Hello,

We sell home appliances online and want a robot vacuum and mop that finds its way by lidar, for homes with hard floors, rugs and pets. Please design the robot only; we already buy the station. We plan 60,000 a year, and the robot may cost us €110 ex works.

It must fit that station, which has:
- two 24 V charging pins at the tail, 60 mm apart and 31.5 mm above the floor, with infrared beacons at 66 mm;
- a suction mouth for a 60 × 27 mm opening in the robot's underside, 16.5 mm above the floor and centred 147 mm ahead of the tail;
- two trays that wet and wash round mop pads up to 160 mm across, 164 mm apart and 82 mm ahead of the tail.

The robot should go under furniture with 110 mm of room, be no longer or wider than 400 mm, and weigh less than 5 kg. It should drive at 0.25 m/s or more, cross 18 mm door sills, and stop at stairs. From a 14.4 V battery, at its rated 50 W, it should run for 75 minutes. We want 4,500 Pa of suction and room for 300 ml of dust, up to 0.15 kg. Wet pads must stay off carpet with an 8 mm pile.

Most returns in this trade come from tangled hair, robots wedged under sofas, and dropped parcels. So the main brush must come out without tools, the robot must notice when furniture presses on its top, and it must survive a 0.8 m drop in its carton. The battery needs UN 38.3 papers for parcel post, and must be changeable with a screwdriver.

Our maker is a plastics moulder with a hand assembly line. Its moulds take at most four side slides, and it cannot weld plastics.

Regards

# The design

**What the station settles**

The emptying mouth lies 147 mm ahead of the tail, so the dust bin must stand over it, across the middle of the body. The mop pads fill the rear. That leaves the front for roller, battery and board. I make the pads 157 mm across, which leaves 7 mm between them.

The body is nearly round: radius 175 at nose and tail, flanks 337 apart. A square nose would allow a longer roller, but its corners would sweep a 470 mm circle about the drive axle. The price of this layout is that the pads stick out at the rear quarters, and the robot sweeps about 428 mm when it turns on the spot.

**Height**

The floor plate lies at 21.5 to 24.5, the deck at 73 to 76 and the lid's top at 82. The lidar turret rises to 98.6. Between floor and deck, 48.5 mm remain for most of the drives, and this decides how they lie.

**Wheels that cross a sill**

I design for a 5 kg robot, 49 N. The worst case is all of it on two wheels at an 18 mm edge. With a 70 mm wheel the edge lies 30.6 mm from the axle, so each wheel needs 24.5 N × 30.6 mm = 0.75 N m. The drive gives 1.1 N m at its limit. A 50 mm wheel would meet the edge 74 degrees from its lowest point instead of 61, and would have to cling to it. Twenty TPU lugs, 3.5 deep, hook the edge.

A motor in line with the axle would reach into the roller's hood. So a brushed 365 motor lies on the pivot of a swinging arm, 52 mm ahead of the axle, and drives through three spur stages of 4:1. At 82 rpm the robot does 0.30 m/s. The last pinion, module 0.8 and 5.3 wide in mesh, sees 1.1 N m / 17.6 mm = 63 N, about 50 MPa at the tooth root. That is high for acetal and is allowed only as a short peak; the gears' life over many sills is still to be tested, and wider teeth are the remedy.

The arm drops 29 mm. A spring of about 19 N on a 23 mm lever presses the tyre down with about 8.4 N. When the load is greater, the gear case bears on a rib of its housing.

Nothing hard on the bumper hangs below 20.9 mm. Behind it, a 35 degree ramp and the front caster's cheeks lift the nose.

**Roller, bin and air**

Bristles hold hair, so the roller has four soft blades on a plastic core, 40 across and 157 long. Its hood floats on two trunnions. The motor lies over the hood, 38.5 mm from the roller's axis, and two stages, together 6.84:1, give 1,300 rpm. With the guard unclipped, the roller slides 7 mm off its square drive and drops out.

A rubber throat joins hood and bin. From the filter, a flat duct runs between the mop drives to a bought fan of 32 W and 5,000 Pa. Silicone flaps shut the bin's inlet and emptying port.

**Turning and lifting the mops**

Two springs of 3.1 N and 4.4 N of weight press the pads with 10.6 N. At a friction of 0.5 and a mean radius of 55 mm, each pad needs 5.3 N × 0.5 × 55 mm = 0.146 N m. The drive is rated at 0.15 and peaks at 0.32, so a sticky floor uses up the margin. The motors' heating there must be measured; weaker springs would ease it.

An upright motor and its gears would not fit under the deck once lifted. A lying motor with a two-start worm, 39:2, does.

Separate lifts would need two gearmotors and two sets of end switches. The price speaks for one: both drives hang on a single bridge that slides on two 5 mm pins. Lifted, it pulls with about 16 N; on a 5.75 mm crank that is at most 0.092 N m, against 0.12 rated. At the top the crank stands on dead centre and holds without current.

**Bumps, stairs and sofas**

The bumper moves 3.5 mm and trips a switch after about 1.2. A rib then meets a cradle on the chassis, so a crash bypasses the switch. The turret's guard floats on springs over three switches. It dips 1.8 mm under a sofa, and ramps turn a level push into a dip of its far side.

Front cliff sensors look down 18 mm ahead of the caster's axle. Stopping from 0.3 m/s within 13 mm takes 4.1 kg × 3.5 m/s² = 14 N, close to what tyres and pads can grip. A robot that slides over the top stair can hit someone below, so the controller must read the wheels' encoders and hold them to 74 rpm, which is 0.27 m/s. This limit isn't in the model yet, which drives at 82 rpm. The same braking then takes (0.27 m/s)² / (2 × 3.5 m/s²) = 10 mm, but a room may take up to a ninth longer.

**Materials and moulds for 60,000 a year**

This volume pays for moulds. Housings are ABS, with draft on their walls. The arm cases are glass-filled nylon, because they hold gear centres beside a warm motor. Acetal gears run on nylon ones. Tyres, blades and scraper are moulded over their carriers, which needs no glue. As the maker cannot weld, joints are screws, snaps and presses, with glue for trims, windows, magnets and seals. The worms are turned brass, and the motor plates and charging contacts are stamped.

Motors, fan, lidar, sensors and bearings are bought. So is the complete 14.4 V, 5,200 mAh pack with its protection board, because the supplier can then provide the shipping papers.

**Leads, assembly and service**

The main board lies over the battery, with many of its plugs near the edges. Leads run past the wheel housings and have slack at the arms, roller and mop bridge. The top has only two leads to the chassis.

The chassis is filled from above with side drives, wheel arms, duct, mop unit and board. Roller module, battery and bottom cover go in from below. Then come bin, top, bumper, brushes and pads. For a new battery, the side brushes come off first, with one screw each; four more screws open the bottom cover. The mop holders pull off their magnets, and the pads peel off the holders.

**Check against the brief**

- Station: met in position, with contacts 60 mm apart at 31.5, the port 147 ahead of the tail at 16.5, pads 164 apart and 82 ahead, and the receivers behind a window at 66 mm. The pins must reach contacts about 3 mm inside the tail, which is to be tried on the station.
- Size: met, 354.5 long, 338 wide (345 over the bristles) and 98.6 high, against 400, 400 and 110.
- Mass: met by the budget, 4.1 kg against 5.
- Speed: 0.27 m/s once held for the stairs, 8% above the need; the tyres' slip on floor and rug, and the speed on a low battery, are to be tested. The drive could do 0.30.
- Sills: the wheels' torque suffices; their grip, and the passage of roller and pads over the edge, are to be tested.
- Stairs: to be tested before release, with only 5 mm in hand at 0.30 m/s, and 8 at the 0.27 to which the controller must hold it. The sensors' and controller's delay takes 2.7 mm of that per 10 ms.
- Battery and running time: met on paper at the rated 50 W, 14.4 V × 5.2 Ah / 50 W = 1.5 h against 1.25. A pack worn below five sixths must be changed to keep this.
- Suction: the fan is rated at 5,000 Pa; leakage is to be tested.
- Dust: met, about 340 ml against 300; the flaps' hold on 0.15 kg is to be tested.
- Carpet: the crank lifts 10 mm. Sag should leave about 9, to be tested.
- Main brush without tools: met. Each side brush still needs one screw undone.
- Pressure from above: guard and switches are provided; the force is to be tested.
- Carton drop: not shown. The carton and its cushions aren't in the model yet; they must be designed, then tested at 0.8 m.
- UN 38.3: to be shown by the pack's supplier.
- Battery change: met, with six screws.
- Maker's limits: met, with at most four slides and no welds.
- €110: not costed, which must be done before the moulds are ordered. The single mop lift, brushed motors and ABS housings serve it.

design.py (build123d, millimetres) builds the pieces and their assembly, and ends with product, the parts list, where each made piece names the folder of its shop programs. Its other words: bodies: what moves as one, the first standing still; joins: how the copies of a body hold; joints: a tree, each at 0 in the pose drawn; stops: copies that meet at the end of a range; couples: gears, screws, belts and cables; followers: pushed along until they touch; rolls: how it runs on the floor; springs: their two ends; cables: drawn only; order: each copy with the way it comes from, and how far; show: about six seconds of the product at work; along: threaded on before the wire is fixed; limbs: a latch, tab or flap that bends as part of its piece; yearly: how many are made in a year; spec: the ratings, loads, sizes and flows of such a product; drives: what moves each axis; tools: tool points with their payload. Part 1 of 5:

FILE: design.py
"""Robot vacuum and mop with lidar. The nose points to -y, the robot's left to +x; the origin lies on the floor under its centre."""
import functools
import math

from build123d import *


def sin(angle):
    return math.sin(math.radians(angle))


def cos(angle):
    return math.cos(math.radians(angle))


def tan(angle):
    return math.tan(math.radians(angle))


def polar(radius, angle, about=(0, 0)):
    return (about[0] + radius * cos(angle), about[1] + radius * sin(angle))


def both(*points):
    """Each point on the left side, and its twin on the right."""
    return [(side * x, y) for x, y in points for side in (1, -1)]


# Mouldings
DRAFT, FINE, ROUND = 1, 0.5, 0.6          # degrees: usual; on ribs, bores and tall walls; on gear cases and journals
PLATE, WALL, THIN = 3, 2.5, 2             # floor and deck; large shells; housings and covers
GRIP, PIN_GRIP = 0.08, 0.03               # interference of a bearing or bush, and of a pin, in its moulded seat; each is also knurled, or shut in at both ends
SHAFT_GRIP = 0.05                         # on a motor's shaft; its knurl stands 0.1 proud of this and is left out
PLAY = 0.1                                # of a bought module in its seat
LAND = 2.8                                # the straight part of a bearing's seat
PILOT, CLEAR = 2.3, 3.3                   # for 2.9 thread-forming screws
SMALL_PILOT, SMALL_CLEAR = 1.75, 2.5      # for 2.2 thread-forming screws
HOOK_W, HOOK_DRAFT = 4, 3                 # the snap arms that hold sensors, switches and speaker: width at the root, and draft of the edges that steel shuts on
COVE = 1                                  # radius of the inside corners between walls

# Plan: round nose and tail, flatter flanks, tangent corners. Offsets count outward from the wall.
R_BODY, HALF_WIDTH, R_FLANK, R_CORNER = 175, 168.5, 400, 90
FLANK_CENTRE = R_FLANK - HALF_WIDTH
CORNER_X = ((R_FLANK - R_CORNER) ** 2 - (R_BODY - R_CORNER) ** 2 - FLANK_CENTRE ** 2) / (2 * FLANK_CENTRE)
CORNER_Y = math.sqrt((R_BODY - R_CORNER) ** 2 - CORNER_X ** 2)
FLANK_END = math.degrees(math.atan2(CORNER_Y, CORNER_X + FLANK_CENTRE))
CORNER_END = math.degrees(math.atan2(CORNER_Y, CORNER_X))
FLOOR_EDGE, DECK_EDGE, LID_EDGE = -6.5, -15, -10.8

# Heights
HEIGHT, RIM, TOP, SHOULDER, SKIRT, TAIL_SKIRT = 98.6, 84, 82, 76, 21, 22
BELLY, FLOOR, DECK = 10, 21.5, 76           # undersides of belly and chassis, top of the deck
SOLE, CEILING, UNDER_LID = FLOOR + PLATE, DECK - PLATE, TOP - WALL
LEDGE, EAVES = 77.9, 76.3                 # top of the ledge that carries the silver rims, and its underside in the bumper

# Silver rim: a rounded band from the top plates' edge to the wall
RIM_INNER, RIM_CREST, RIM_OUTER = LID_EDGE + 0.6, -5.4, -2   # offsets
RIM_UNDER, RIM_LAND = TOP + 0.4, 0.4      # the band's underside on the wall; thickness of its edges
RIM_LIP = TOP + 0.8                       # its underside inside the leg, which slides over panel and lid on a bump
RIM_LEG = (-6.2, -3.45)                   # offsets of the leg under it
RIM_GATE = R_BODY + sum(RIM_LEG) / 2      # radius of the gate on the leg's foot

# Microswitch with a long-travel plunger: it trips after 0.8 +-0.3 of its stroke. Its terminals are NC, NO and, under the plunger, COM
SWITCH, SWITCH_PEGS, TERMINALS, TERMINAL_LENGTH = (12.8, 5.8, 6.5), both((3.25, 1.5)), (-5.08, 0, 5.08), 3.5
PLUNGER_X, PLUNGER_TOP, STROKE = 2.5, 10, 3.2

# Bumper
BUMPER_END, SHELL_START = 11, 22          # y of the two edges of the gap in each flank, at the height of the windows
GAP_Z, GAP_DRAFT = 64, 1.8                # the gap narrows toward the skirt
BEAD_R, BEAD_TOP, BEAD_NOSE, BEAD_SPAN = 179, 31, 25.5, 68
BUMP = 3.5                                # travel
FRONT_WINDOW = (43, 17, 7.5, 57.5)        # width, height, corner, z
SIDE_WINDOW, SIDE_WINDOW_Y = (14, 35, 6.5, 50), -36
TAIL_WINDOW = (100, 9, 4, 66)
TOWER_BEARINGS, TOWER_OFFSET = (14, 54, 75), -7.2   # screw towers, degrees from the nose
REBATE, STRIP_T = 1.5, 1.8                # the strip lies in a rebate under the floor's rim, and so passes over a 20 mm sill
STRIP_TOP, TOWER_FOOT = FLOOR + REBATE - 0.3, SOLE + 0.7
STRIP_PEGS, STRIP_EDGE = both((52, -156)), -13.5
# A hit from the side slews the bumper between its two nose cups, about the far peg, and so presses the near switch
SLEW, SLEW_AT, SLEW_ROOM = 0.9, 0.9, 2    # degrees; the travel at which it has them; side room of the four flank cups
BUMP_SPRING_X, BUMP_SPRING_Y, BUMP_SPRING_LENGTH, BUMP_SPRING_D = 60, -155, 16, 6
BUMP_SPIGOT = (3.9, 2.9, 11)              # width, height and length of the spigot in each spring
BUMP_SWITCH, BUMP_GAP = (75, -141), 0.4   # the switch trips after 1.2 of the travel
BUMP_STOP = (65, BUMP_SWITCH[1] - PLUNGER_TOP - BUMP_GAP + BUMP)   # where a rib of the bumper meets the spring's cradle, beside the switch

# Turret, keys and lid
TURRET = (0, -58)
SEAM = 0.6
BEZEL_R, BEZEL_BORE, GUARD_R, CAP_D, CAP_T = 48, 38, 35, 67, 1.2
SLOT_BOTTOM, SLOT_TOP, GUARD_POSTS, GUARD_TURN = 82.5, 90, 4, 45
GUARD_FOOT, GUARD_FLANGE, GUARD_RAMP, RAMPS = 77.8, 79.5, 41.7, 12   # the flange's rim lies under 45 degree ramps that begin at this radius
GUARD_TRAVEL = GUARD_FOOT - DECK
GUARD_CIRCLE, GUARD_SEAT, SWITCH_SEAT = 40, 71, GUARD_FOOT - PLUNGER_TOP - 0.1   # springs and switches under the guard
GUARD_SPRINGS, GUARD_SWITCHES, GUARD_KEYS = (0, 120, 240), (96, 216, 336), (45, 165, 285)   # degrees
TURRET_SCREWS = [polar(52.5, a) for a in (50, 130, 235, 305)]
LIDAR_EARS, BEZEL_EARS = 65, 77.3
KEY_D = 15.2
KEYS = [polar(80, a, TURRET) for a in (-109.5, -90, -70.5)]
KEY_BOARD, KEY_BOARD_T, KEY_TRAVEL = 66.8, 1.2, 0.3
KEY_FLANGE = UNDER_LID - 1.45             # its underside; it leaves 0.25 of play under the panel
KEY_SCREWS = both((14.5, -125), (40, -133))
PANEL_SCREWS = both((118, -78), (64, -124))
HINGE_X, HINGE_Y, HINGE_Z, HINGE_W, LID_OPEN = 74, -66, 76.5, 16, 95
HINGE_SLOT = (-11, 14.5)                  # ends of the deck's slot, from the hinge's axis
HINGE_TAIL, HINGE_REACH, HINGE_BOSS, HINGE_PITCH = 1.5, 47, UNDER_LID - 4.3, 8.4   # thickness under its screws, their distance from the axis, end of the lid's bosses, their pitch
HINGE_SCREWS = both(*[(HINGE_X + side * HINGE_PITCH / 2, HINGE_Y + HINGE_REACH) for side in (1, -1)])
CATCH = (0, 144)
NOTCH_D, NOTCH_DEPTH = 30, 10             # finger notch in the middle of the lid's rear edge
PARTITION = 58                            # top of the chassis' inner walls
SHELL_POSTS, POST_TOP = both((25, -153), (78, -88), (140, 46), (104, 116)), 64

# Drive wheels
WHEEL_D, RIM_D, WHEEL_W, WHEEL_X = 70, 58, 20, 115
LUGS, LUG_DEPTH, LUG_WIDTH = 20, 3.5, 5.5
AXLE_Y, ARM_SLOPE, ARM_DROP = -15, 6.6, 36
FINE_M, FINAL_M = 0.5, 0.8                # gear modules
PINION_Z, WHEEL_Z, FINAL_PINION_Z, FINAL_Z, SHIFT = 12, 48, 11, 44, 0.3
FINE_STEP = FINE_M * (PINION_Z + WHEEL_Z) / 2
ARM = 2 * FINE_STEP + FINAL_M * (FINAL_PINION_Z + FINAL_Z) / 2
PIVOT_Y, PIVOT_Z = AXLE_Y - ARM * cos(ARM_SLOPE), WHEEL_D / 2 + ARM * sin(ARM_SLOPE)
CASE_X, CASE_DEPTH = 126, 16              # the gear case's inboard face, and its depth
ARM_SCREWS = [(-9.6, 0), (22.5, 15.5), (22.5, -15.5), (ARM + 22.3, 0)]
HORN = polar(24, 90 + 17 + ARM_SLOPE)     # spring pin, in the arm's plane
HORN_AT = polar(math.hypot(*HORN), math.degrees(math.atan2(HORN[1], HORN[0])) - ARM_SLOPE, (PIVOT_Y, PIVOT_Z))
WHEEL_SPRING_X, WHEEL_SPRING_LENGTH = 133, 86
WHEEL_SPRING_START = HORN_AT[0] - 2.55    # the front hook lies round the horn's pin
WHEEL_SPRING_END = WHEEL_SPRING_START + WHEEL_SPRING_LENGTH
WELL = (101.5, 148.4, -85.5, 24)          # outside of a wheel housing: x, x, y, y
WELL_ROOF = 59.5
WELL_SCREWS = [(125, -88.5), (112, 27), (138, 27)]
DROP_SWITCH = (141.3, -47.4)              # its base; at full drop the horn presses the plunger in by 2

# Casters
CASTER, TRAIL, CASTER_D, CASTER_W, CASTER_ROOF, CASTER_TOP = (0, -137), 8, 20, 12, 27, 44
TAIL, TAIL_TRAIL, TAIL_D = (0, 160), 5, 14
TAIL_DROP = CASTER_ROOF - FLOOR           # the tail caster has the nose caster's stem, this much lower
TAIL_SKID = 27                            # length of the ramp ahead of the tail caster

# Roller
ROLLER_Y, ROLLER_D, ROLLER_HALF, FINS = -24, 40, 78.5, 4
ROLLER_Z = ROLLER_D / 2
HOOD_R, HOOD_HALF, HOOD_FOOT, HOOD_BACK = 23, 84, 7, 1
ROLLER_SLIDE = 7                          # with the guard off, the roller slides this far off its square and drops out
HOOD_END, GUARD_SOLE, MOUTH = -HOOD_HALF - ROLLER_SLIDE, HOOD_FOOT - PLATE, (ROLLER_Y - 16, ROLLER_Y + 18.2)
FLOAT_Y, FLOAT_Z, FLOAT_X, FLOAT = -61, 18, 59, 7.5
ROLLER_M, ROLLER_TEETH, ROLLER_LEAN = 0.7, (20, 47, 11, 32), 18
ROLLER_MID = ROLLER_M * (ROLLER_TEETH[2] + ROLLER_TEETH[3]) / 2
ROLLER_MOTOR = ROLLER_MID + ROLLER_M * (ROLLER_TEETH[0] + ROLLER_TEETH[1]) / 2
ROLLER_CASE_DEPTH = 12.3
ROLLER_CASE_SCREWS, ROLLER_COVER_SCREWS = [(12, 13.5), (12, -13.5)], [(32, 14), (32, -14), (0, 15), (0, -15)]
GUARD_CLIPS, CLIP_TOP, CAP_KEY = (-38, 38), 17, 18
KEY_WAIST, KEY_TAPER = 12, 3              # the end cap's key is widest at its middle, and so goes into its notch either way up
THROAT_FLANGE = (70, 30)                  # it slides down two grooves in front of the bin's well
THROAT_Z, THROAT_R = 45, 62.6             # middle of the passage from hood to bin; radius of its face about the float's axis
BAY_GAP, BAY_SHIFT = 1.1, 2.6             # between the floating hood and the floor plate; the module is set back this far to pass its motor through
SKIDS = (-72, -25, 25, 72)                # lead a sill's edge under the roller guard

# Side brushes: a round hub with three soft arms that curve down
BRUSH, BRUSH_ARMS, BRUSH_POSE = (106.5, -104.5), 3, 48
HUB_R, BRUSH_TIP, BRUSH_ROOT, BRUSH_DROOP = 10.5, 31, (8, 12.6), 26   # radii of hub and arms; radius and height at which the arms start level; their slope at the tip
BRUSH_SECTION = (4.6, 3.8)                # width and height of an arm
BRUSH_R = 66                              # the fine clear bristles lie bent on the floor, and reach 4 past the flank and 38 into the roller's track
BRUSH_DISH = (35, 20)                     # radius and slope of the belly's dish over each brush
BRUSH_TURN, BRUSH_Z = -150, 60            # direction of the gear train, teeth of its last wheel
BRUSH_MID = FINE_M * (PINION_Z + BRUSH_Z) / 2
BRUSH_MOTOR, BRUSH_COVER = BRUSH_MID - FINE_STEP, 35
BRUSH_SCREWS = [(14, 18.2), (14, -18.2)]

# Mops
MOP, PAD_D, PAD_T = (82, 93), 157, 5
LIFT, SAG = 10, 1.5                       # the pads rise by LIFT; they can sink by SAG, so that the floor and not the stop takes the springs' force
THROW = (LIFT + SAG) / 2
CRANK_TURN = math.degrees(math.acos(1 - SAG / THROW))   # from the bottom to where the crank takes up the bridge
WORM_Z, WORM_M, WORM_PITCH_D, WORM_STARTS, MOP_TEETH = 42, 0.8, 8, 2, 39   # the module is normal to the teeth
WORM_ANGLE = math.degrees(math.asin(WORM_STARTS * WORM_M / WORM_PITCH_D))   # 11.5 degrees: 70 % efficient in grease
AXIAL_M = WORM_M / cos(WORM_ANGLE)
MOP_PITCH_R = AXIAL_M * MOP_TEETH / 2
WORM_X, MOP_MOTOR_Y = -WORM_PITCH_D / 2 - MOP_PITCH_R, 20
POD_SCREWS = [(WORM_X - 18, 31), (WORM_X + 18, 31), polar(22, 25), polar(22, 240)]
GUIDES, GUIDE_FOOT, BRIDGE_TOP, MOP_SPRING_TOP = both((49, 78)), 28, 58, CEILING + 1.5
GUIDE_LENGTH, GUIDE_TOP = 50, CEILING - 0.4   # the pins are shut in between floor and deck
CRANK_Y, CRANK_Z, CRANK_X = 86.5, 41.5 + THROW, -13
MOP_TAG = 25                              # radius of the magnet that passes under a mop's Hall switch
STRAP_SCREWS = [(CRANK_X - 12, CRANK_Y + side * 10) for side in (1, -1)]

# Bin, duct and fan
BIN_HALF, BIN_FRONT, BIN_BACK, BIN_FLOOR = 95, 10, 65, SOLE + WALL
BIN_MIDDLE = (BIN_FRONT + BIN_BACK) / 2
BIN_CORNER = 12                           # cut off both rear corners, and left in the deck: the bin goes in one way only
BIN_LID, LATCH_Z, LATCH_W = DECK + 1, DECK - 9, 14   # the lid's underside, the ledge that its latch catches under, the latch's width
BIN_HINGE_X, BIN_HINGE = 65, (BIN_BACK + 3.3, DECK - 3)
PORT, PORT_FLAP, PORT_SLOT = (0, 28), (58, 25, 2), (52, 16)   # where the station empties the bin
FILTER_HALF, FILTER_Y = 48, 48
OUTLET_Z = 37
DUCT_HALF, DUCT_FRONT, DUCT_BACK, DUCT_FOOT, DUCT_TOP = 41, 68.5, 153, SOLE + 1, 39
DUCT_SCREWS = both((15, 86), (22, 146))   # the front pair props the lift motor's bed, and its heads lie clear of the lifted mop holders
FAN, FAN_LAND, FAN_FOOT, FAN_EARS = (-5, 129), DUCT_TOP + 0.3, 42, 44
FAN_SCREWS = [polar(37, a) for a in (150, 330)]

# Battery, boards and sensors
BATTERY_Y, BATTERY_BOX, BATTERY_ROOF = -92.5, (141, 43), 53
BATTERY_LEAD, BATTERY_SOCKET, SOCKET_EARS, RECEIVER_Z = (55, -77.5), (16, 6), 57.6, 50
SOCKET_SCREWS = [(BATTERY_LEAD[0] + side * 11.5, BATTERY_LEAD[1]) for side in (1, -1)]
BOARD_Z, BOARD_T, BOARD = 56, 1.6, (70, -146, -82)   # half width, front, back
BOARD_SCREWS = both((59.5, -109.4), (60, -129))
COVER_SCREWS = both((29, -121), (79, -62))
CLIFF, CLIFF_R, CLIFF_BEARING = (18, 7, 7), 153.5, 16.5   # the front pair looks down 18 ahead of the caster; the robot stops in 13
CLIFFS = [*[(*polar(CLIFF_R, side * CLIFF_BEARING - 90), side * CLIFF_BEARING) for side in (1, -1)], (155, -12, 90), (-155, -12, 90)]
CARPET_SENSOR, CARPET_BODY, SPEAKER, SPEAKER_BODY = (-44, -125), (16.4, 7), (131, 77), (28, 7)   # diameter, top over the floor plate
WALL_SENSOR, NOSE_RECEIVER, TAIL_RECEIVERS = (154.5, SIDE_WINDOW_Y), (0, -157), both((42, 151))
WALL_SENSOR_TOP, NOSE_RECEIVER_TOP, TAIL_RECEIVER = 66, 65, (10, 6, 12)
MOP_SENSORS, BIN_SENSOR, LIFT_SENSOR = both(polar(MOP_TAG, -18, MOP)), (BIN_HALF + 8, 45), (32, 99.5)
BIN_MAGNET, LIFT_SENSOR_TOP = (BIN_HALF - 7.2, BIN_SENSOR[1]), 66.5
CONTACT_BEARINGS, CONTACT_R, CONTACT_T, CONTACT_SCREW = (80, 100), 172, 0.5, 7
CONTACT_W, CONTACT_FOOT, CONTACT_HIGH, CONTACT_R_BEND, CONTACT_WIRE = 18, 12, 12.5, 1, (-9, 6, 1.6)
VENT_ROWS, VENT_PITCH, VENT_Z, VENT_COLUMNS = 4, 4.5, 42, (-32, 0, 32)


# ---------------------------------------------------------------- sketches and features

def slab(x0, x1, y0, y1, r=0):
    with BuildSketch() as s:
        with Locations(((x0 + x1) / 2, (y0 + y1) / 2)):
            if r:
                RectangleRounded(abs(x1 - x0), abs(y1 - y0), r)
            else:
                Rectangle(abs(x1 - x0), abs(y1 - y0))
    return s.sketch


def pad(at, w, h, r=0):
    return slab(at[0] - w / 2, at[0] + w / 2, at[1] - h / 2, at[1] + h / 2, r)


def discs(points, d):
    with BuildSketch() as s:
        with Locations(*points):
            Circle(d / 2)
    return s.sketch


def hexagon(flats, at=(0, 0)):
    with BuildSketch() as s:
        with Locations(at):
            RegularPolygon(flats / 2, 6, major_radius=False)
    return s.sketch


def outline(*corners):
    """A polygon; a third number rounds that corner."""
    if sum(a[0] * b[1] - a[1] * b[0] for a, b in zip(corners, corners[1:] + corners[:1])) < 0:
        corners = corners[::-1]
    with BuildSketch() as s:
        Polygon(*[c[:2] for c in corners], align=None)
        for c in corners:
            if len(c) > 2:
                fillet(s.vertices().sort_by_distance((*c[:2], 0))[0], c[2])
    return s.sketch


def u_slot(at, d, height):
    """A round seat that opens upward."""
    with BuildSketch() as s:
        with BuildLine():
            CenterArc(at, d / 2, 180, 180)
            Polyline(*[(at[0] + side * (d / 2 + h * tan(DRAFT)), at[1] + h) for side, h in ((1, 0), (1, height), (-1, height), (-1, 0))])
        make_face()
    return s.sketch


def belt(*circles):
    """The hull of circles (x, radius) that stand in a row on the x axis."""
    leans = [math.degrees(math.acos((r0 - r1) / (x1 - x0))) for (x0, r0), (x1, r1) in zip(circles, circles[1:])]
    turns = [180, *leans, 0]
    with BuildSketch() as s:
        with BuildLine():
            for k, (x, r) in enumerate(circles):
                CenterArc((x, 0), r, turns[k + 1], turns[k] - turns[k + 1])
                if k:
                    Line(polar(circles[k - 1][1], turns[k], (circles[k - 1][0], 0)), polar(r, turns[k], (x, 0)))
            mirror(about=Plane.XZ)
        make_face()
    return s.sketch


def screw_ear(at, d, toward):
    """An ear of diameter d round a screw, whose flanks flare into the piece that lies in that direction."""
    return Pos(*at) * Rot(0, 0, toward) * belt((0, d / 2), (d, d))


def drafted(sketch, z0, z1, draft=DRAFT):
    """The faces of a sketch, or of a list of sketches, as solids from height z0 to z1, growing slimmer toward z1."""
    solids = []
    for face in [f for s in (sketch if isinstance(sketch, list) else [sketch]) for f in s.faces()]:
        face = face if face.normal_at().Z > 0 else -face
        way = (0, 0, abs(z1 - z0))
        solid = Solid.extrude_taper(face, way, draft) if draft else Solid.extrude(face, way)
        solids.append(Pos(0, 0, z0) * (solid if z1 > z0 else solid.mirror(Plane.XY)))
    return solids


def eased(solid, z, r):
    """The solid with its edges at height z rounded."""
    return solid.fillet(r, solid.edges().filter_by_position(Axis.Z, z - 0.01, z + 0.01)) if r else solid


def coved(solid, z0, z1, r):
    """The solid that stands on z0 and reaches to z1, with a fillet of radius r round its root."""
    if not r:
        return solid
    ground = Solid.make_box(999, 999, 2, Plane((-500, -500, z0 - 2 * (z1 > z0))))
    joined = solid.fuse(ground)
    roots = [edge for edge in joined.edges().filter_by_position(Axis.Z, z0 - 0.01, z0 + 0.01) if edge.length < 990]
    return joined.fillet(r, roots).cut(ground)


def boss(sketch, z0, z1, draft=DRAFT, on=Plane.XY, root=0):
    add([on * coved(s, z0, z1, root) for s in drafted(sketch, z0, z1, draft)])


def pocket(sketch, z0, z1, draft=DRAFT, on=Plane.XY, floor=0):
    add([on * eased(s, z1, floor) for s in drafted(sketch, z0, z1, draft)], mode=Mode.SUBTRACT)


def cones(points, d, z0, z1, draft):
    start = [Plane((*p, z0), x_dir=(1, 0, 0), z_dir=(0, 0, z1 - z0)) for p in points]
    h = abs(z1 - z0)
    return [Solid.make_cone(d / 2, d / 2 - h * tan(draft), h, s) if draft else Solid.make_cylinder(d / 2, h, s) for s in start]


def posts(points, d, z0, z1, draft=DRAFT, on=Plane.XY, root=0):
    add([on * coved(c, z0, z1, root) for c in cones(points, d, z0, z1, draft)])


def holes(points, d, z0, z1, draft=0, lead=0, on=Plane.XY):
    """Holes of diameter d at z0; lead is the chamfer at that mouth."""
    h, way = abs(z1 - z0), math.copysign(1, z1 - z0)
    mouth = [(d / 2 + lead, z0), (d / 2 - lead * tan(draft), z0 + way * lead)] if lead else [(d / 2, z0)]
    drill = turned((0, z0), *mouth, (d / 2 - h * tan(draft), z1), (0, z1))
    add([on * (Pos(*at) * drill) for at in points], mode=Mode.SUBTRACT)


def pilots(points, d, z0, z1, on=Plane.XY):
    """Drafted holes for thread-forming screws, which enter at z0."""
    holes(points, d + 0.05, z0, z1, ROUND, 0.3, on)


def bearing_seat(points, d, z0, z1):
    """A tapered mouth at z0 leads to a straight land that grips the outer ring against the shoulder at z1."""
    land = z1 + math.copysign(LAND, z0 - z1)
    add([turned((0, z0), (d / 2 + 0.2, z0), ((d - GRIP) / 2, land), ((d - GRIP) / 2, z1), (0, z1), at=at) for at in points], mode=Mode.SUBTRACT)


def turned(*corners, arc=360, start=0, at=(0, 0)):
    """A profile (radius, z) revolved about an upright axis."""
    face = Plane.XZ * outline(*corners).face()
    return Pos(*at) * Rot(0, 0, start) * Solid.revolve(face, arc, Axis.Z)


O = [(0, 0)]
ALONG_X = Plane.YZ                                            # sketch (y, z), height x
ALONG_Y = Plane((0, 0, 0), x_dir=(1, 0, 0), z_dir=(0, -1, 0))   # sketch (x, z), height -y
PLAN_ARCS = [((-FLANK_CENTRE, 0), R_FLANK, -FLANK_END, FLANK_END), ((CORNER_X, CORNER_Y), R_CORNER, FLANK_END, CORNER_END),
             ((0, 0), R_BODY, CORNER_END, 180 - CORNER_END), ((-CORNER_X, CORNER_Y), R_CORNER, 180 - CORNER_END, 180 - FLANK_END)]
PLAN_ARCS += [((-x, -y), r, a + 180, b + 180) for (x, y), r, a, b in PLAN_ARCS]


def rib(corners, x, width, z0, z1, draft=ROUND):
    """A profile (y, z) that stands at x, that wide at z0 and slimmer toward z1."""
    return ALONG_X * drafted(outline(*corners), x - width, x + width, 0)[0] & drafted(slab(x - width / 2, x + width / 2, -99, 99), z0, z1, draft)[0]


def hook(reach, high):
    """A snap arm that stands on z = 0, `reach` out along y, with its barb over a module that high."""
    arm = [(PLAY, 0), (1.4, 0), (1.05, high + 2), (0.25, high + 2), (-0.5, high + 0.6), (-0.5, high + 0.05), (0, high + 0.05)]
    return rib([(reach + u, z) for u, z in arm], 0, HOOK_W, 0, high + 3, HOOK_DRAFT)


def hook_window(reach):
    """For the tapered core that forms the barb."""
    return slab(-HOOK_W / 2 - 0.5, HOOK_W / 2 + 0.5, reach - 1.5, reach + PLAY)


def side_bars(length, width):
    """Keep a module that lies along y between its two hooks."""
    return [pad((side * (width / 2 + PLAY + 0.7), 0), 1.4, length - 3) for side in (1, -1)]


def plan(offset):
    with BuildSketch() as s:
        with BuildLine():
            for centre, r, a, b in PLAN_ARCS:
                CenterArc(centre, r + offset, a, b - a)
        make_face()
    return s.sketch


def round_plan(section):
    """A sketch (offset, z) carried right round the plan."""
    first, *rest = [Pos(*centre) * Rot(0, 0, a) * Solid.revolve(Plane.XZ * (Pos(r, 0) * section.face()), b - a, Axis.Z) for centre, r, a, b in PLAN_ARCS]
    return first.fuse(*rest, glue=True, tol=1e-5).solid()


def band(*corners):
    return round_plan(outline(*corners))


def on_plan(bearing, offset):
    """The point on the left front whose wall faces that many degrees from the nose."""
    if bearing < 90 - CORNER_END:
        return polar(R_BODY + offset, bearing - 90)
    return polar(R_CORNER + offset, bearing - 90, (CORNER_X, -CORNER_Y))


def rear_quarters(*corners):
    """A profile (offset, z) carried from each flank's gap round to the mop motors."""
    left = band(*corners) & drafted(slab(90, 180, SHELL_START + 9, 180), SOLE - 1, DECK, FINE if corners[0][1] == SOLE else -FINE)[0]
    return [left, left.mirror(Plane.YZ)]


def past_gap(y, way):
    """All that lies ahead of (-1) or behind (1) the slanted cuts in the flanks, with draft on the cut faces."""
    inner, outer = 150, 185
    y -= way * (GAP_Z - SKIRT + 1) * tan(GAP_DRAFT) / cos(45)
    y0, y1 = y + inner - HALF_WIDTH, y + outer - HALF_WIDTH
    shape = outline((outer, y1), (inner, y0), (-inner, y0), (-outer, y1), (-outer, 200 * way), (outer, 200 * way))
    return drafted(shape, SKIRT - 1, RIM + 4, GAP_DRAFT)[0]


def gear(module, teeth, shift=0.0, backlash=0.15):
    """Involute spur gear, 20 degrees, with a tooth on +x; backlash in modules for the pair."""
    pitch = module * teeth / 2
    base, tip, root = pitch * cos(20), pitch + module * (1 + shift), pitch - module * (1.25 - shift)

    def half(r):
        lean = math.acos(base / max(r, base))
        return math.degrees((math.pi / 2 + 2 * shift * tan(20) - backlash / 2) / teeth + tan(20) - math.radians(20) - math.tan(lean) + lean)

    start = max(base, root) if base - root > 0.05 else root
    flank = (start, start + 0.45 * (tip - start), tip)
    edges = []
    for k in range(teeth):
        a, b = 360 * k / teeth, 360 * (k + 1) / teeth
        edges += [Edge.make_three_point_arc(*[polar(r, a + side * half(r)) for r in flank]) for side in (-1, 1)]
        edges.append(Edge.make_line(polar(tip, a - half(tip)), polar(tip, a + half(tip))))
        edges.append(Edge.make_line(polar(root, a + half(root)), polar(root, b - half(root))))
        if start > root:
            edges += [Edge.make_line(polar(root, a + side * half(root)), polar(start, a + side * half(root))) for side in (-1, 1)]
    return Face(Wire(edges))


def meshed(phase, teeth, mate_teeth, toward):
    """The angle at which a gear stands whose mate, at `phase`, sees it in the direction `toward`."""
    return (toward + 180 + 180 / mate_teeth - (phase - toward) * teeth / mate_teeth) % (360 / mate_teeth)


TOWERS = both(*[on_plan(b, TOWER_OFFSET) for b in TOWER_BEARINGS])
AT_TURRET = [(x + TURRET[0], y + TURRET[1]) for x, y in TURRET_SCREWS]
SADDLES = both(*[(HINGE_X + side * (HINGE_W / 2 + 1.9), HINGE_Y) for side in (1, -1)])
HALL = (8, 3, 9)                          # Hall switch module


# ---------------------------------------------------------------- skin

WALL_OUTSIDE = [(-3.3, RIM_UNDER - 0.1), (-1.8, RIM_UNDER - 0.1), (0, SHOULDER)]


def wall_inside(z):
    return -2.9 + (SHOULDER - z) * tan(FINE + 0.05)


def wall_outside(z):
    return (SHOULDER - z) * tan(FINE + 0.05)


def gate_pocket(way):
    """Sunk in the ledge at the nose (-1) or tail (1), for the vestige of the rim's gate."""
    pocket(pad((0, way * RIM_GATE), 6, RIM_LEG[1] - RIM_LEG[0], 1), LEDGE, LEDGE - 0.7, 0)


def window(size, at=0, more=0):
    w, h, r, z = size
    return pad((at, z), w + 2 * more, h + 2 * more, r + more)


@functools.cache
def bumper_wall():
    with BuildPart() as p:
        add(band(*WALL_OUTSIDE, (wall_outside(SKIRT), SKIRT), (wall_inside(SKIRT), SKIRT), (wall_inside(EAVES), EAVES),
                 (-11, EAVES), (-10.9, LEDGE), (-3.4, LEDGE)))
        add(past_gap(BUMPER_END, -1), mode=Mode.INTERSECT)
        gate_pocket(-1)
        # rubbing bead, hollow from below
        bead = turned((R_BODY - 1, BEAD_TOP + 1.5), (BEAD_R - 0.1, BEAD_NOSE, 2), (BEAD_R, SKIRT), (R_BODY - 1, SKIRT), arc=2 * BEAD_SPAN + 4, start=-92 - BEAD_SPAN)
        end = [polar(R_BODY - 2, BEAD_SPAN - 89.5), polar(BEAD_R + 1, BEAD_SPAN - 90.8), (R_BODY, -200)]
        add(bead & drafted(outline(*end, *[(-x, y) for x, y in end[::-1]]), SKIRT, BEAD_TOP + 2, 5)[0])
        add(turned((R_BODY - 3, BEAD_TOP), (BEAD_R - 2.4, BEAD_NOSE - 1), (BEAD_R - 2.2, SKIRT - 1), (R_BODY - 3, SKIRT - 1),
                   arc=2 * BEAD_SPAN - 3, start=-88.5 - BEAD_SPAN), mode=Mode.SUBTRACT)
        # towers for the strip's screws, cored from under the rim
        towers = [Pos(*at) * Rot(0, 0, way) for at, way in zip(TOWERS, [side * bearing - 90 for bearing in TOWER_BEARINGS for side in (1, -1)])]
        root = -TOWER_OFFSET - 1.5
        boss([at * outline((root, -3.5), (root, 3.5), (-3.5, 3.5, 3.3), (-3.5, -3.5, 3.3)) for at in towers], EAVES, TOWER_FOOT, FINE)
        pocket([at * slab(-1.9, 3.5, -1.9, 1.9, 1.2) for at in towers], LEDGE, TOWER_FOOT + 10, FINE)
        pocket([at * slab(2.95, 4.65, -1.8, 1.8, 0.6) for at in towers], TOWER_FOOT, TOWER_FOOT + 5)
        pilots(TOWERS, PILOT, TOWER_FOOT, TOWER_FOOT + 10)
        # a rib on each side rides on the chassis and takes a crash to the stop; its two flanges press the spring and the switch
        lean = (EAVES - SOLE - BUMP_SPRING_D / 2) * tan(FINE)
        edge = BUMP_STOP[1] - BUMP + lean
        for side in (1, -1):
            x = side * BUMP_STOP[0]
            boss(slab(x - 1.3, x + 1.3, edge, -math.sqrt((R_BODY - 1.1) ** 2 - x ** 2)), EAVES, SOLE + 0.2, FINE)
            for tip, y in ((BUMP_SPRING_X - 3.2, BUMP_SPRING_Y + lean), (BUMP_SWITCH[0] - PLUNGER_X + 1.3, edge)):
                boss(slab(x, side * tip, y - 2.2, y), EAVES, SOLE + 0.2, FINE)
    return p.part


def bumper_slides():
    nose = ALONG_Y * drafted(window(FRONT_WINDOW, more=0.9), R_BODY + 50, R_BODY - 5.5)[0]
    flank = ALONG_X * drafted(window(SIDE_WINDOW, SIDE_WINDOW_Y, 0.9), HALF_WIDTH + 48, HALF_WIDTH - 6.5)[0]
    return nose, flank


def make_bumper():
    with BuildPart() as p:
        add(bumper_wall())
        add(bumper_slides(), mode=Mode.SUBTRACT)
    return p.part


def lens(size, at, plane, near, far):
    """A dark pane that fills a window 1 below the wall's face, with a flange behind the wall."""
    low, high = size[3] - size[1] / 2 - 4, size[3] + size[1] / 2 + 4
    layer = lambda a, b: band(*[(wall_inside(z) + o, z) for o, z in ((a, low), (b, low), (b, high), (a, high))])
    with BuildPart() as p:
        add(layer(-1.1, 0) & plane * drafted(window(size, at, 2), near, far, 0)[0])
        add(layer(-0.5, 1.8) & plane * drafted(window(size, at, -0.15), near, far, 0)[0])
    return p.part


def make_front_window():
    return lens(FRONT_WINDOW, 0, ALONG_Y, 150, 180)


def make_side_window():
    return lens(SIDE_WINDOW, SIDE_WINDOW_Y, ALONG_X, 150, 180)


def make_tail_window():
    return lens(TAIL_WINDOW, 0, ALONG_Y, -150, -180)


def rim(y, way):
    """Silver trim: a rounded band that rises from the edge of panel and lid and rolls over onto the wall. Its leg is bonded into the corner of wall and ledge."""
    inside, outside = RIM_LEG
    crest, lip, shoulder = (RIM_CREST, RIM), (RIM_INNER + 0.05, RIM_LIP + RIM_LAND), (RIM_OUTER - 0.15, RIM_UNDER + RIM_LAND)
    with BuildSketch() as section:
        with BuildLine():
            TangentArc(crest, lip, tangent=(-1, 0))
            TangentArc(crest, shoulder, tangent=(1, 0))
            Polyline(lip, (RIM_INNER, RIM_LIP), (inside, RIM_LIP), (inside + 0.1, LEDGE), (outside - 0.1, LEDGE), (outside, RIM_UNDER), (RIM_OUTER, RIM_UNDER), shoulder)
        make_face()
    with BuildPart() as p:
        add(round_plan(section.sketch))
        for end in (past_gap(y, way), past_gap(y, way).mirror(Plane.XY.offset(RIM_UNDER))):
            add(end, mode=Mode.INTERSECT)
    return p.part


def make_front_rim():
    return rim(BUMPER_END, -1)


def make_rear_rim():
    return rim(SHELL_START, 1)


def make_bumper_strip():
    """Hooks the bumper under the floor. Its pegs stop it forward; the cups that sink the screws' heads stop it backward, and only the two at the nose guide it."""
    foot = STRIP_TOP - STRIP_T
    with BuildPart() as p:
        boss((plan(-2.7) - plan(STRIP_EDGE) - slab(-WELL[1], WELL[1], WELL[2] - 2, 0, 6)) & slab(-180, 180, -180, -53), STRIP_TOP, foot, 0)
        posts(STRIP_PEGS, 4, STRIP_TOP, SOLE, 0)
        posts(TOWERS, 8.1, STRIP_TOP, TOWER_FOOT)
        holes(TOWERS, 5.9, foot, TOWER_FOOT - STRIP_T, DRAFT)
        holes(TOWERS, CLEAR, TOWER_FOOT, foot)
    return p.part


@functools.cache
def shell_body():
    under = DECK - 0.1
    with BuildPart() as p:
        add(band(*WALL_OUTSIDE, (wall_outside(TAIL_SKIRT), TAIL_SKIRT), (wall_inside(TAIL_SKIRT), TAIL_SKIRT), (wall_inside(under), under), (-11.4, under),
                 (-12.4, CEILING), (-17, CEILING), (-17, DECK), (-14.2, DECK), (-13.2, LEDGE), (-3.4, LEDGE)))
        add(past_gap(SHELL_START, 1), mode=Mode.INTERSECT)
        gate_pocket(1)
        boss(plan(DECK_EDGE), CEILING, DECK, 0)
        # the wall's ends turn in, and run on as curtains that close the gaps behind the bumper's ends
        inner = [(-17, DECK), (-17, CEILING), (-9, CEILING), (-8.5, SOLE + 0.3)]
        curtain = band(*inner, (-6.2, SOLE + 0.3), (-6.7, DECK)) & drafted(slab(-180, 180, BUMPER_END - 17, 60), SOLE, DECK + 1, 3.5)[0]
        turn = band(*inner, (-1.5, SOLE + 0.3), (-1.5, DECK)) & past_gap(SHELL_START, 1)
        add([shape - past_gap(SHELL_START + 3.2, 1) for shape in (curtain, turn)])
        # bosses for the chassis, lidar, key board and catch
        posts(SHELL_POSTS, 6.6, CEILING, POST_TOP)
        pilots(SHELL_POSTS, PILOT, POST_TOP, CEILING + 0.6)
        posts(AT_TURRET, 5.4, CEILING, LIDAR_EARS)
        holes(AT_TURRET, SMALL_PILOT, DECK, LIDAR_EARS, lead=0.3)
        posts(KEY_SCREWS, 4.8, CEILING, KEY_BOARD + KEY_BOARD_T)
        holes(KEY_SCREWS, SMALL_PILOT, KEY_BOARD + KEY_BOARD_T, CEILING + 1, lead=0.3)
        posts([CATCH], 9, CEILING, DECK - 4.5, 0)
        holes([CATCH], 6.05, DECK, DECK - 3)
        holes(PANEL_SCREWS, SMALL_CLEAR, CEILING, DECK)
        holes(PANEL_SCREWS, 5, DECK, DECK - 1.5, lead=0.3)
        # openings for lidar, keys and bin
        holes([TURRET], 2 * GUARD_R - 4, CEILING, DECK)
        holes(KEYS, KEY_D + 0.5, CEILING, DECK)
        pocket(bin_plan(-1.2), DECK, CEILING, 0)
        pocket([slab(-LATCH_W / 2 - 4, LATCH_W / 2 + 4, BIN_FRONT - 8.5, BIN_FRONT + 2, 1), slab(-28, 28, BIN_FRONT - 2, BIN_FRONT + 2, 0.5), *[pad(at, 15, 8, 1) for at in both((BIN_HINGE_X, BIN_HINGE[0]))]], DECK, CEILING, 0)
        # cups for the guard's springs and switches
        cups = [polar(GUARD_CIRCLE, a, TURRET) for a in GUARD_SPRINGS]
        posts(cups, 9, CEILING, GUARD_SEAT - 1.4)
        holes(cups, 8.2, DECK, GUARD_SEAT, 18)
        round_guard = lambda w, h, r=0: [Pos(*polar(GUARD_CIRCLE, a, TURRET)) * Rot(0, 0, a + 90) * pad((0, 0), w, h, r) for a in GUARD_SWITCHES]
        boss(round_guard(SWITCH[0] + 3.4, SWITCH[1] + 3.4, 1), CEILING, SWITCH_SEAT - 1.4)
        pocket(round_guard(SWITCH[0] + 0.6, SWITCH[1] + 0.6), DECK, SWITCH_SEAT + 2.5)
        pocket(round_guard(SWITCH[0] - PIN_GRIP, SWITCH[1] - PIN_GRIP), SWITCH_SEAT + 2.5, SWITCH_SEAT, 0)
        pocket(round_guard(12, 3), SWITCH_SEAT, SWITCH_SEAT - 1.4, 0)
        # hinge saddles
        saddles = [pad(at, 3.2, 9) for at in SADDLES]
        boss(saddles, DECK, UNDER_LID - 0.2)
        boss(saddles, CEILING, CEILING - 1.5)
        pocket([slab(x - HINGE_W / 2 - 0.2, x + HINGE_W / 2 + 0.2, y + HINGE_SLOT[0], y + HINGE_SLOT[1]) for x, y in both((HINGE_X, HINGE_Y))], DECK, CEILING, 0)
        pocket([slab(x - HINGE_W / 2 - 0.6, x + HINGE_W / 2 + 0.6, y + HINGE_REACH - 16, y + HINGE_REACH + 5.5, 1) for x, y in both((HINGE_X, HINGE_Y))], DECK, CEILING, 0)
        for x, y in both((HINGE_X, HINGE_Y)):
            pocket(u_slot((y, HINGE_Z), 4.4, 4), x - HINGE_W / 2 - 3.7, x + HINGE_W / 2 + 3.7, 0, on=ALONG_X)
        # sockets for the mop guides and their springs
        pocket(discs(GUIDES, 10.8) - discs(GUIDES, 8), CEILING, MOP_SPRING_TOP, 3)
        posts(GUIDES, 8, CEILING, CEILING - 3, 0)
        holes(GUIDES, 5.2, CEILING - 3, CEILING, lead=0.6)
        # hooks of the tail receivers, and posts that keep the other sensors, the drop switches and the throat in their seats
        length, width, high = TAIL_RECEIVER
        ends = [Pos(*at) * Rot(0, 0, turn) for at in TAIL_RECEIVERS for turn in (90, 270)]
        add([Pos(0, 0, CEILING) * end * hook(length / 2, high).mirror(Plane.XY) for end in ends])
        pocket([end * hook_window(length / 2) for end in ends], DECK, CEILING, 0)
        boss([end * bar for end in ends[::2] for bar in side_bars(length, width)], CEILING, CEILING - 3, 0)
        for points, top in ((both((12, NOSE_RECEIVER[1] + 1.5)), NOSE_RECEIVER_TOP), ([(WALL_SENSOR[0] - 4, WALL_SENSOR[1])], WALL_SENSOR_TOP),
                            ([(LIFT_SENSOR[0] - 2.5, LIFT_SENSOR[1])], LIFT_SENSOR_TOP), (both((DROP_SWITCH[0], DROP_SWITCH[1] - SWITCH[2] / 2)), WELL_ROOF + SWITCH[0]),
                            (both((20, THROAT_Y - THIN / 2)), THROAT_Z + THROAT_FLANGE[1] / 2)):
            posts(points, 3.6, CEILING, top + PLAY)
        # lips that lap inside the chassis' tub wall, and stiffening ribs
        add(rear_quarters((-6.7, DECK - 0.1), (-6.9, PARTITION + 0.5), (-8.6, PARTITION + 0.5), (-8.8, DECK - 0.1)))
        boss([pad((0, y), 96, 1.8) for y in (-114, -6)] + [pad(at, 1.8, 30) for at in both((124, 92))], CEILING, CEILING - 1.5, 0)
        # relief over each wheel's arch, and over the roller's drive
        pocket(slab(36, 100, ROLLER_Y - 24, ROLLER_Y - 9, 2), CEILING, CEILING + 1.4, 0)
        pocket([pad(at, 31, 18, 2) for at in both((WHEEL_X, AXLE_Y))], CEILING, CEILING + 0.7, 0)
    return p.part


def shell_slide():
    """Forms the exhaust vents and the windows of the contacts and tail receivers."""
    reach = R_BODY + 10
    slots = [pad((x, VENT_Z + k * VENT_PITCH), 29, 2.6, 1) for x in VENT_COLUMNS for k in range(VENT_ROWS)]
    slots += [pad((polar(CONTACT_R, a)[0], SOLE + 7), 15, 8, 2) for a in CONTACT_BEARINGS]
    with BuildPart() as p:
        boss(slab(-60, 60, SOLE + 1, DECK - 2), -reach - 30, -reach, 3, on=ALONG_Y)
        for slot in slots:
            boss(slot, -reach, -R_BODY + 11, on=ALONG_Y)
        boss(window(TAIL_WINDOW, more=0.25), -reach, -R_BODY + 11.5, on=ALONG_Y)
    return p.part


def make_upper_shell():
    with BuildPart() as p:
        add(shell_body())
        add(shell_slide(), mode=Mode.SUBTRACT)
    return p.part


def top_plate(way):
    """The white top, ahead of (-1) or behind (1) the seam."""
    seam = TURRET[1] + way * SEAM / 2
    return (plan(LID_EDGE) & slab(-180, 180, seam, 180 * way)) - discs([TURRET], 2 * BEZEL_R + 2 * SEAM)


def make_front_panel():
    with BuildPart() as p:
        boss(top_plate(-1), UNDER_LID, TOP, 0)
        holes(KEYS, KEY_D + 0.7, UNDER_LID, TOP)
        # bosses, ribs and the pads that shut the hinge saddles
        posts(PANEL_SCREWS, 4.8, UNDER_LID, DECK - 1.5)
        holes(PANEL_SCREWS, SMALL_PILOT, DECK - 1.5, UNDER_LID + 0.6, lead=0.3)
        for start in (-152, -72):
            add(turned((152.3, UNDER_LID), (152.4, DECK), (153.6, DECK), (153.7, UNDER_LID), arc=44, start=start))
        for x, y in both((95, -100), (45, -108)):
            boss(pad((x, y), 1.4, 14), UNDER_LID, DECK)
        boss([pad(at, 2.6, 3.6) for at in SADDLES], UNDER_LID, HINGE_Z + 2.2, 0)
    return p.part


def make_lid():
    with BuildPart() as p:
        boss(top_plate(1), UNDER_LID, TOP, 0)
        holes([(0, R_BODY + LID_EDGE - NOTCH_DEPTH + NOTCH_D / 2)], NOTCH_D, TOP, UNDER_LID)
        # the seam's edge is relieved underneath, to swing past the panel
        seam = TURRET[1] + SEAM / 2
        pocket(outline((seam - 0.45, TOP + 1), (seam + 1.6, UNDER_LID - 1), (seam - 2, UNDER_LID - 1)), -R_BODY, R_BODY, 0, on=ALONG_X)
        # magnet cup, ribs, and the bosses and fences of the hinges
        posts(HINGE_SCREWS, 4.8, UNDER_LID, HINGE_BOSS)
        pilots(HINGE_SCREWS, SMALL_PILOT, HINGE_BOSS, UNDER_LID + 1.2)
        posts([CATCH], 9, UNDER_LID, DECK)
        holes([CATCH], 6.05, DECK, UNDER_LID, lead=0.3)
        for start in (-14, 98):
            add(turned((147.3, UNDER_LID), (147.4, DECK + 0.5), (148.6, DECK + 0.5), (148.7, UNDER_LID), arc=96, start=start))
        for y, half in ((0, 140), (80, 118), (115, 86)):
            boss(pad((0, y), 2 * half, 1.3), UNDER_LID, DECK + 1, FINE)
        for x, y in both((HINGE_X - HINGE_W / 2 - 0.7, HINGE_Y + 20), (HINGE_X + HINGE_W / 2 + 0.7, HINGE_Y + 20)):
            boss(pad((x, y), 1.2, 12), UNDER_LID, UNDER_LID - 1.5, 0)
    return p.part

@functools.cache
def hinge_body():
    """A gooseneck about z; x points to the tail, y up. When the lid is open, the spoke's tip bears under the deck at the end of its slot.
    The foot lies between two fences of the lid, and its tail steps down under the lid's screw bosses."""
    edge, under, thick, half = (HINGE_SLOT[1], CEILING - HINGE_Z), UNDER_LID - HINGE_Z, 3.4, HINGE_W / 2
    spoke = math.degrees(math.atan2(edge[1], edge[0]) - math.asin(thick / 2 / math.hypot(*edge))) - LID_OPEN
    sole, seat, knee, end = DECK + 0.3 - HINGE_Z, HINGE_BOSS - HINGE_Z, HINGE_REACH - 13, HINGE_REACH + 4.5
    foot = outline((10, under), (knee, under), (knee + 6, seat), (end, seat), (end, seat - HINGE_TAIL), (knee + 5, seat - HINGE_TAIL), (knee - 1, sole), (10, sole))
    with BuildPart() as p:
        add(turned((10.5, 0), (10.58, -half), (13.92, -half), (14, 0), (13.92, half), (10.58, half), arc=10 - spoke, start=spoke))
        for side in (1, -1):
            for shape in (Rot(0, 0, spoke) * slab(0, 15.8, -thick / 2, thick / 2), discs(O, 5), foot):
                boss(shape, 0, side * half, FINE)
            posts(O, 4, side * half, side * (half + 3), 0)
            holes(O, 1.8, side * (half + 3), side * 2, FINE)
    return p.part


def hinge_slide():
    """Forms the two screw holes."""
    below = HINGE_Z - HINGE_BOSS + HINGE_TAIL + 2
    with BuildPart() as p:
        boss(pad((HINGE_REACH, 0), 8, HINGE_W + 2), below + 30, below, 3, on=ALONG_Y)
        posts([(HINGE_REACH, side * HINGE_PITCH / 2) for side in (1, -1)], SMALL_CLEAR, below, below - HINGE_TAIL - 3, 0, on=ALONG_Y)
    return p.part


def make_lid_hinge():
    with BuildPart() as p:
        add(hinge_body())
        add(hinge_slide(), mode=Mode.SUBTRACT)
    return p.part


def make_bezel():
    bore, drop = GUARD_R + GUARD_TRAVEL + 0.3, GUARD_FLANGE - DECK
    with BuildPart() as p:
        add(turned((bore, GUARD_FLANGE), (bore + 0.05, GUARD_FLANGE + 1.1), (BEZEL_BORE - 0.4, GUARD_FLANGE + 1.1), (BEZEL_BORE, TOP),
                   (BEZEL_R - 0.1, TOP), (BEZEL_R, DECK), (BEZEL_R - 1.8, DECK), (BEZEL_R - 1.9, GUARD_FLANGE)))
        # ramps that turn a level push on the guard into a dip of its far side
        ramp = rib([(GUARD_RAMP, GUARD_FLANGE), (GUARD_RAMP + drop - 0.2, DECK + 0.2), (BEZEL_R - 1, DECK + 0.2), (BEZEL_R - 1, GUARD_FLANGE)], 0, 1.6, GUARD_FLANGE, DECK)
        add([Rot(0, 0, 360 * k / RAMPS) * ramp for k in range(RAMPS)])
        # ears, and keys that keep the guard from turning
        for x, y in TURRET_SCREWS:
            ear = Rot(0, 0, math.degrees(math.atan2(y, x))) * slab(BEZEL_R - 1, math.hypot(x, y) + 3.2, -3.2, 3.2, 0.8)
            boss(ear, DECK, BEZEL_EARS, 0)
        holes(TURRET_SCREWS, SMALL_CLEAR, DECK, BEZEL_EARS)
        for a in GUARD_KEYS:
            boss(Rot(0, 0, a) * slab(GUARD_RAMP - 0.5, BEZEL_R - 1, -1, 1), GUARD_FLANGE, DECK, FINE)
    return p.part


@functools.cache
def guard_body():
    roof, rim, room = HEIGHT - CAP_T, GUARD_RAMP + 1.3, GUARD_TRAVEL + 0.1
    with BuildPart() as p:
        add(turned((0, roof), (CAP_D / 2 + 0.1, roof), (CAP_D / 2 + 0.15, HEIGHT), (GUARD_R - 0.2, HEIGHT, 0.5), (GUARD_R + 0.15, GUARD_FLANGE, COVE), (GUARD_RAMP - 0.1, GUARD_FLANGE),
                   (rim, GUARD_FLANGE - 1.4), (rim + 0.02, GUARD_FOOT), (GUARD_R - 1.7, GUARD_FOOT), (GUARD_R - 2, roof - 1.8, COVE), (0, roof - 1.8)))
        posts([polar(GUARD_CIRCLE, a - GUARD_TURN) for a in GUARD_SPRINGS], 3, GUARD_FOOT, GUARD_FOOT - 2, 3)
        boss(slab(-rim - 0.2, 1 - GUARD_RAMP, -2.5, 2.5), GUARD_FOOT, GUARD_FLANGE)   # tab for the gate, between two ramps
        for a in GUARD_KEYS:
            pocket(Rot(0, 0, a - GUARD_TURN) * slab(GUARD_RAMP - 0.5 - room, BEZEL_R, -1 - room, 1 + room), GUARD_FOOT, GUARD_FLANGE, 0)
    return p.part


def guard_slides():
    """One wedge for each slot that the laser looks through; the posts stand between them."""
    post, inside, out = 1.2, GUARD_R - 3, GUARD_R + 30
    corner = (inside * cos(45) + post * sin(45), inside * sin(45) - post * cos(45))
    wedge = outline((corner[0], corner[1]), (corner[0] + 5, corner[1] + 5), (out, corner[1] + 7), (out, -corner[1] - 7), (corner[0] + 5, -corner[1] - 5), (corner[0], -corner[1]))
    layer = ALONG_X * drafted(pad((0, (SLOT_TOP + SLOT_BOTTOM) / 2), 80, SLOT_TOP - SLOT_BOTTOM + 2 * (out - GUARD_R) * tan(DRAFT)), out, 0)[0]
    slide = drafted(wedge, SLOT_BOTTOM - 2, SLOT_TOP + 2, 0)[0] & layer
    return [Rot(0, 0, 360 * k / GUARD_POSTS) * slide for k in range(GUARD_POSTS)]


def make_turret_guard():
    with BuildPart() as p:
        add(guard_body())
        add(guard_slides(), mode=Mode.SUBTRACT)
    return p.part


CAP_RINGS, CAP_RING_PITCH, CAP_RING_DEPTH = 20, 1.6, 0.12


def make_turret_cap():
    """Aluminium disc with fine turned rings."""
    rings = []
    for k in range(CAP_RINGS, 0, -1):
        r = k * CAP_RING_PITCH
        rings += [(r, CAP_T - CAP_RING_DEPTH), (r - CAP_RING_PITCH / 2, CAP_T)]
    with BuildPart() as p:
        add(turned((0, 0), (CAP_D / 2, 0), (CAP_D / 2, CAP_T), ((CAP_RINGS + 0.5) * CAP_RING_PITCH, CAP_T), *rings, (0, CAP_T)))
    return p.part


def make_key():
    """A translucent key that guides its lamp's light; the stem bears on the switch."""
    r, stem = KEY_D / 2, KEY_BOARD + KEY_BOARD_T + 4.3
    with BuildPart() as p:
        add(turned((0, TOP), (r, TOP, 0.3), (r + 0.05, KEY_FLANGE + 1.2), (r + 1.6, KEY_FLANGE + 1.2), (r + 1.65, KEY_FLANGE), (r + 0.05, KEY_FLANGE), (r - 0.05, CEILING + 0.5),
                   (r - 1.2, CEILING + 0.5), (r - 1.35, TOP - 1.6), (1.4, TOP - 1.6), (1.25, stem), (0, stem)))
    return p.part


# ---------------------------------------------------------------- chassis and belly

def well_plan(inset, side):
    """Plan of a wheel housing."""
    x0, x1, y0, y1 = WELL[0] + inset, WELL[1] - inset, WELL[2] + inset, WELL[3] - inset
    return outline(*[(side * x, y, r - inset) for x, y, r in ((x0, y0, 2.6), (x1, y0, 8), (x1, y1, 4), (x0, y1, 4))])


def well_bearings(side):
    """The seats of a wheel arm's motor tube and trunnion, half in the chassis and half in the housing."""
    holes([(PIVOT_Y, PIVOT_Z)], 30.85, side * (WELL[0] - 1), side * (WELL[0] + 3), on=ALONG_X)
    holes([(PIVOT_Y, PIVOT_Z)], 8.25, side * (WELL[1] - 3), side * (WELL[1] + 1), on=ALONG_X)


def brush_plane(side):
    """Origin on a side brush's axis, x toward its middle gear."""
    return Plane((side * BRUSH[0], BRUSH[1], 0)).rotated((0, 0, -90 + side * (BRUSH_TURN + 90)))


def brush_well(more):
    return belt((0, 16.3 + more), (BRUSH_MID, 13.4 + more))


def bump_switch_plane(side):
    """A bumper switch lies on its side, its plunger toward the nose and the middle."""
    return Plane((side * BUMP_SWITCH[0], BUMP_SWITCH[1], SOLE + SWITCH[1] / 2), x_dir=(-side, 0, 0), z_dir=(0, -1, 0))


def seat(at, w, h, z, turn=0, depth=3):
    """A low fence round the foot of a bought module; a post of the deck keeps the module in it."""
    with BuildPart() as p:
        boss(pad((0, 0), w + 2.8, h + 2.8, 1) - pad((0, 0), w + PLAY, h + PLAY), z, z + depth, 0)
        pocket(pad((0, 0), w + 0.8, h + 0.8), z + depth, z + depth - 0.5, 45)
    return Pos(*at) * Rot(0, 0, turn) * p.part


CONTACT_SCREWS = [polar(CONTACT_R - CONTACT_SCREW, a) for a in CONTACT_BEARINGS]
HALLS = [*MOP_SENSORS, BIN_SENSOR]
# the floor plate's snap arms: place and turn, reach, height of what they hold
HOOKS = [*[(Pos(x, y) * Rot(0, 0, turn + way), CLIFF[1] / 2, CLIFF[2]) for x, y, turn in CLIFFS for way in (0, 180)],
         *[(Pos(*at) * Rot(0, 0, way), HALL[0] / 2, HALL[2]) for at in HALLS for way in (0, 180)],
         *[(Pos(x, y - 2) * Rot(0, 0, way), SWITCH[0] / 2, SWITCH[1]) for x, y in both(BUMP_SWITCH) for way in (90, 270)],
         *[(Pos(*CARPET_SENSOR) * Rot(0, 0, way), CARPET_BODY[0] / 2, CARPET_BODY[1]) for way in (45, 225)],
         *[(Pos(*SPEAKER) * Rot(0, 0, way), SPEAKER_BODY[0] / 2, SPEAKER_BODY[1]) for way in (30, 150, 270)]]


def wheel_well(side):
    screws = [(side * x, y) for x, y in WELL_SCREWS]
    with BuildPart() as p:
        boss(well_plan(0, side), SOLE, PIVOT_Z, FINE, root=COVE)
        posts(screws, 7, SOLE, PIVOT_Z, FINE)
        pilots(screws, PILOT, PIVOT_Z, PIVOT_Z - 10)
        well_bearings(side)
        # a web ties it to the side brush's gear well
        boss(slab(side * (WELL[0] + 0.5), side * (BRUSH[0] + 8), WELL[2] - 2.3, WELL[2] + 1.5), SOLE, BRUSH_COVER - 1)
    return p.part


def brush_gear_well():
    with BuildPart() as p:
        boss(brush_well(1.8), SOLE, BRUSH_COVER, root=0.8)
        posts(BRUSH_SCREWS, 5.2, SOLE, BRUSH_COVER)
        pocket(brush_well(0), BRUSH_COVER, SOLE, floor=0.8)
        pilots(BRUSH_SCREWS, SMALL_PILOT, BRUSH_COVER, SOLE + 3)
        posts(O, 15.4, FLOOR, BRUSH_HUB + 0.5)
        posts(O, 11.5, SOLE, BRUSH_GEAR, 0)
        posts([(BRUSH_MID, 0)], 4.6, SOLE, SOLE + 0.8, 0)
    return p.part


def bin_well():
    """With notches for the throat, the duct and the bin's hinges, two grooves for the throat's flange, and nibs that locate the bin's foot."""
    half, foot, face = THROAT_FLANGE[0] / 2, THROAT_Z - THROAT_FLANGE[1] / 2, THROAT_Y - THIN - THROAT_FLANGE[1] / 2 * tan(FINE)
    with BuildPart() as p:
        boss(slab(-BIN_HALF - 3.9, BIN_HALF + 3.9, BIN_FRONT - 3.8, BIN_BACK + 3.8, 7), SOLE, CEILING - 0.2, FINE, root=COVE)
        pocket(slab(-BIN_HALF - 1.7, BIN_HALF + 1.7, BIN_FRONT - 1.7, BIN_BACK + 1.7, 5), CEILING, SOLE, floor=COVE)
        boss([slab(side * (half - 3.6), side * (half + 2), face - 1.6, BIN_FRONT - 2.6) for side in (1, -1)], SOLE, THROAT_Z + 6, FINE)
        pocket(slab(-half - 0.25, half + 0.25, face - 0.2, THROAT_Y + 0.15), THROAT_Z + 6, foot, FINE)
        pocket(slab(-32, 32, 2, BIN_FRONT + 2), CEILING, THROAT_Z - 12)
        pocket(slab(-DUCT_HALF - 1.5, DUCT_HALF + 1.5, BIN_BACK - 2, BIN_BACK + 8), CEILING, SOLE)
        pocket(slab(-BIN_HINGE_X - 9, BIN_HINGE_X + 9, BIN_BACK - 2, BIN_BACK + 8), CEILING, BIN_HINGE[1] - 7)
        boss([pad(at, 2.2, 2.2) for at in both((70, BIN_FRONT - 0.4), (70, BIN_BACK + 0.4), (BIN_HALF + 0.4, BIN_MIDDLE))], SOLE, SOLE + 3, 0)
    return p.part


def caster_well():
    """With the stem's bearing and the stand of the nose receivers."""
    with BuildPart() as p:
        boss(discs([CASTER], 43.5), SOLE, CASTER_ROOF + WALL, root=COVE)
        boss(pad(NOSE_RECEIVER, 39.4, 11.4, 1), SOLE, RECEIVER_Z, FINE)
        pocket(pad(NOSE_RECEIVER, 34.6, 6.6, 1.4), RECEIVER_Z, CASTER_ROOF + WALL, FINE, floor=COVE)
        add(seat(NOSE_RECEIVER, 36, 8, RECEIVER_Z))
        posts([CASTER], 9.6, CASTER_ROOF + WALL, CASTER_TOP)
        holes([CASTER], STEM_D + 0.2, CASTER_ROOF, CASTER_TOP, lead=0.4)
    return p.part
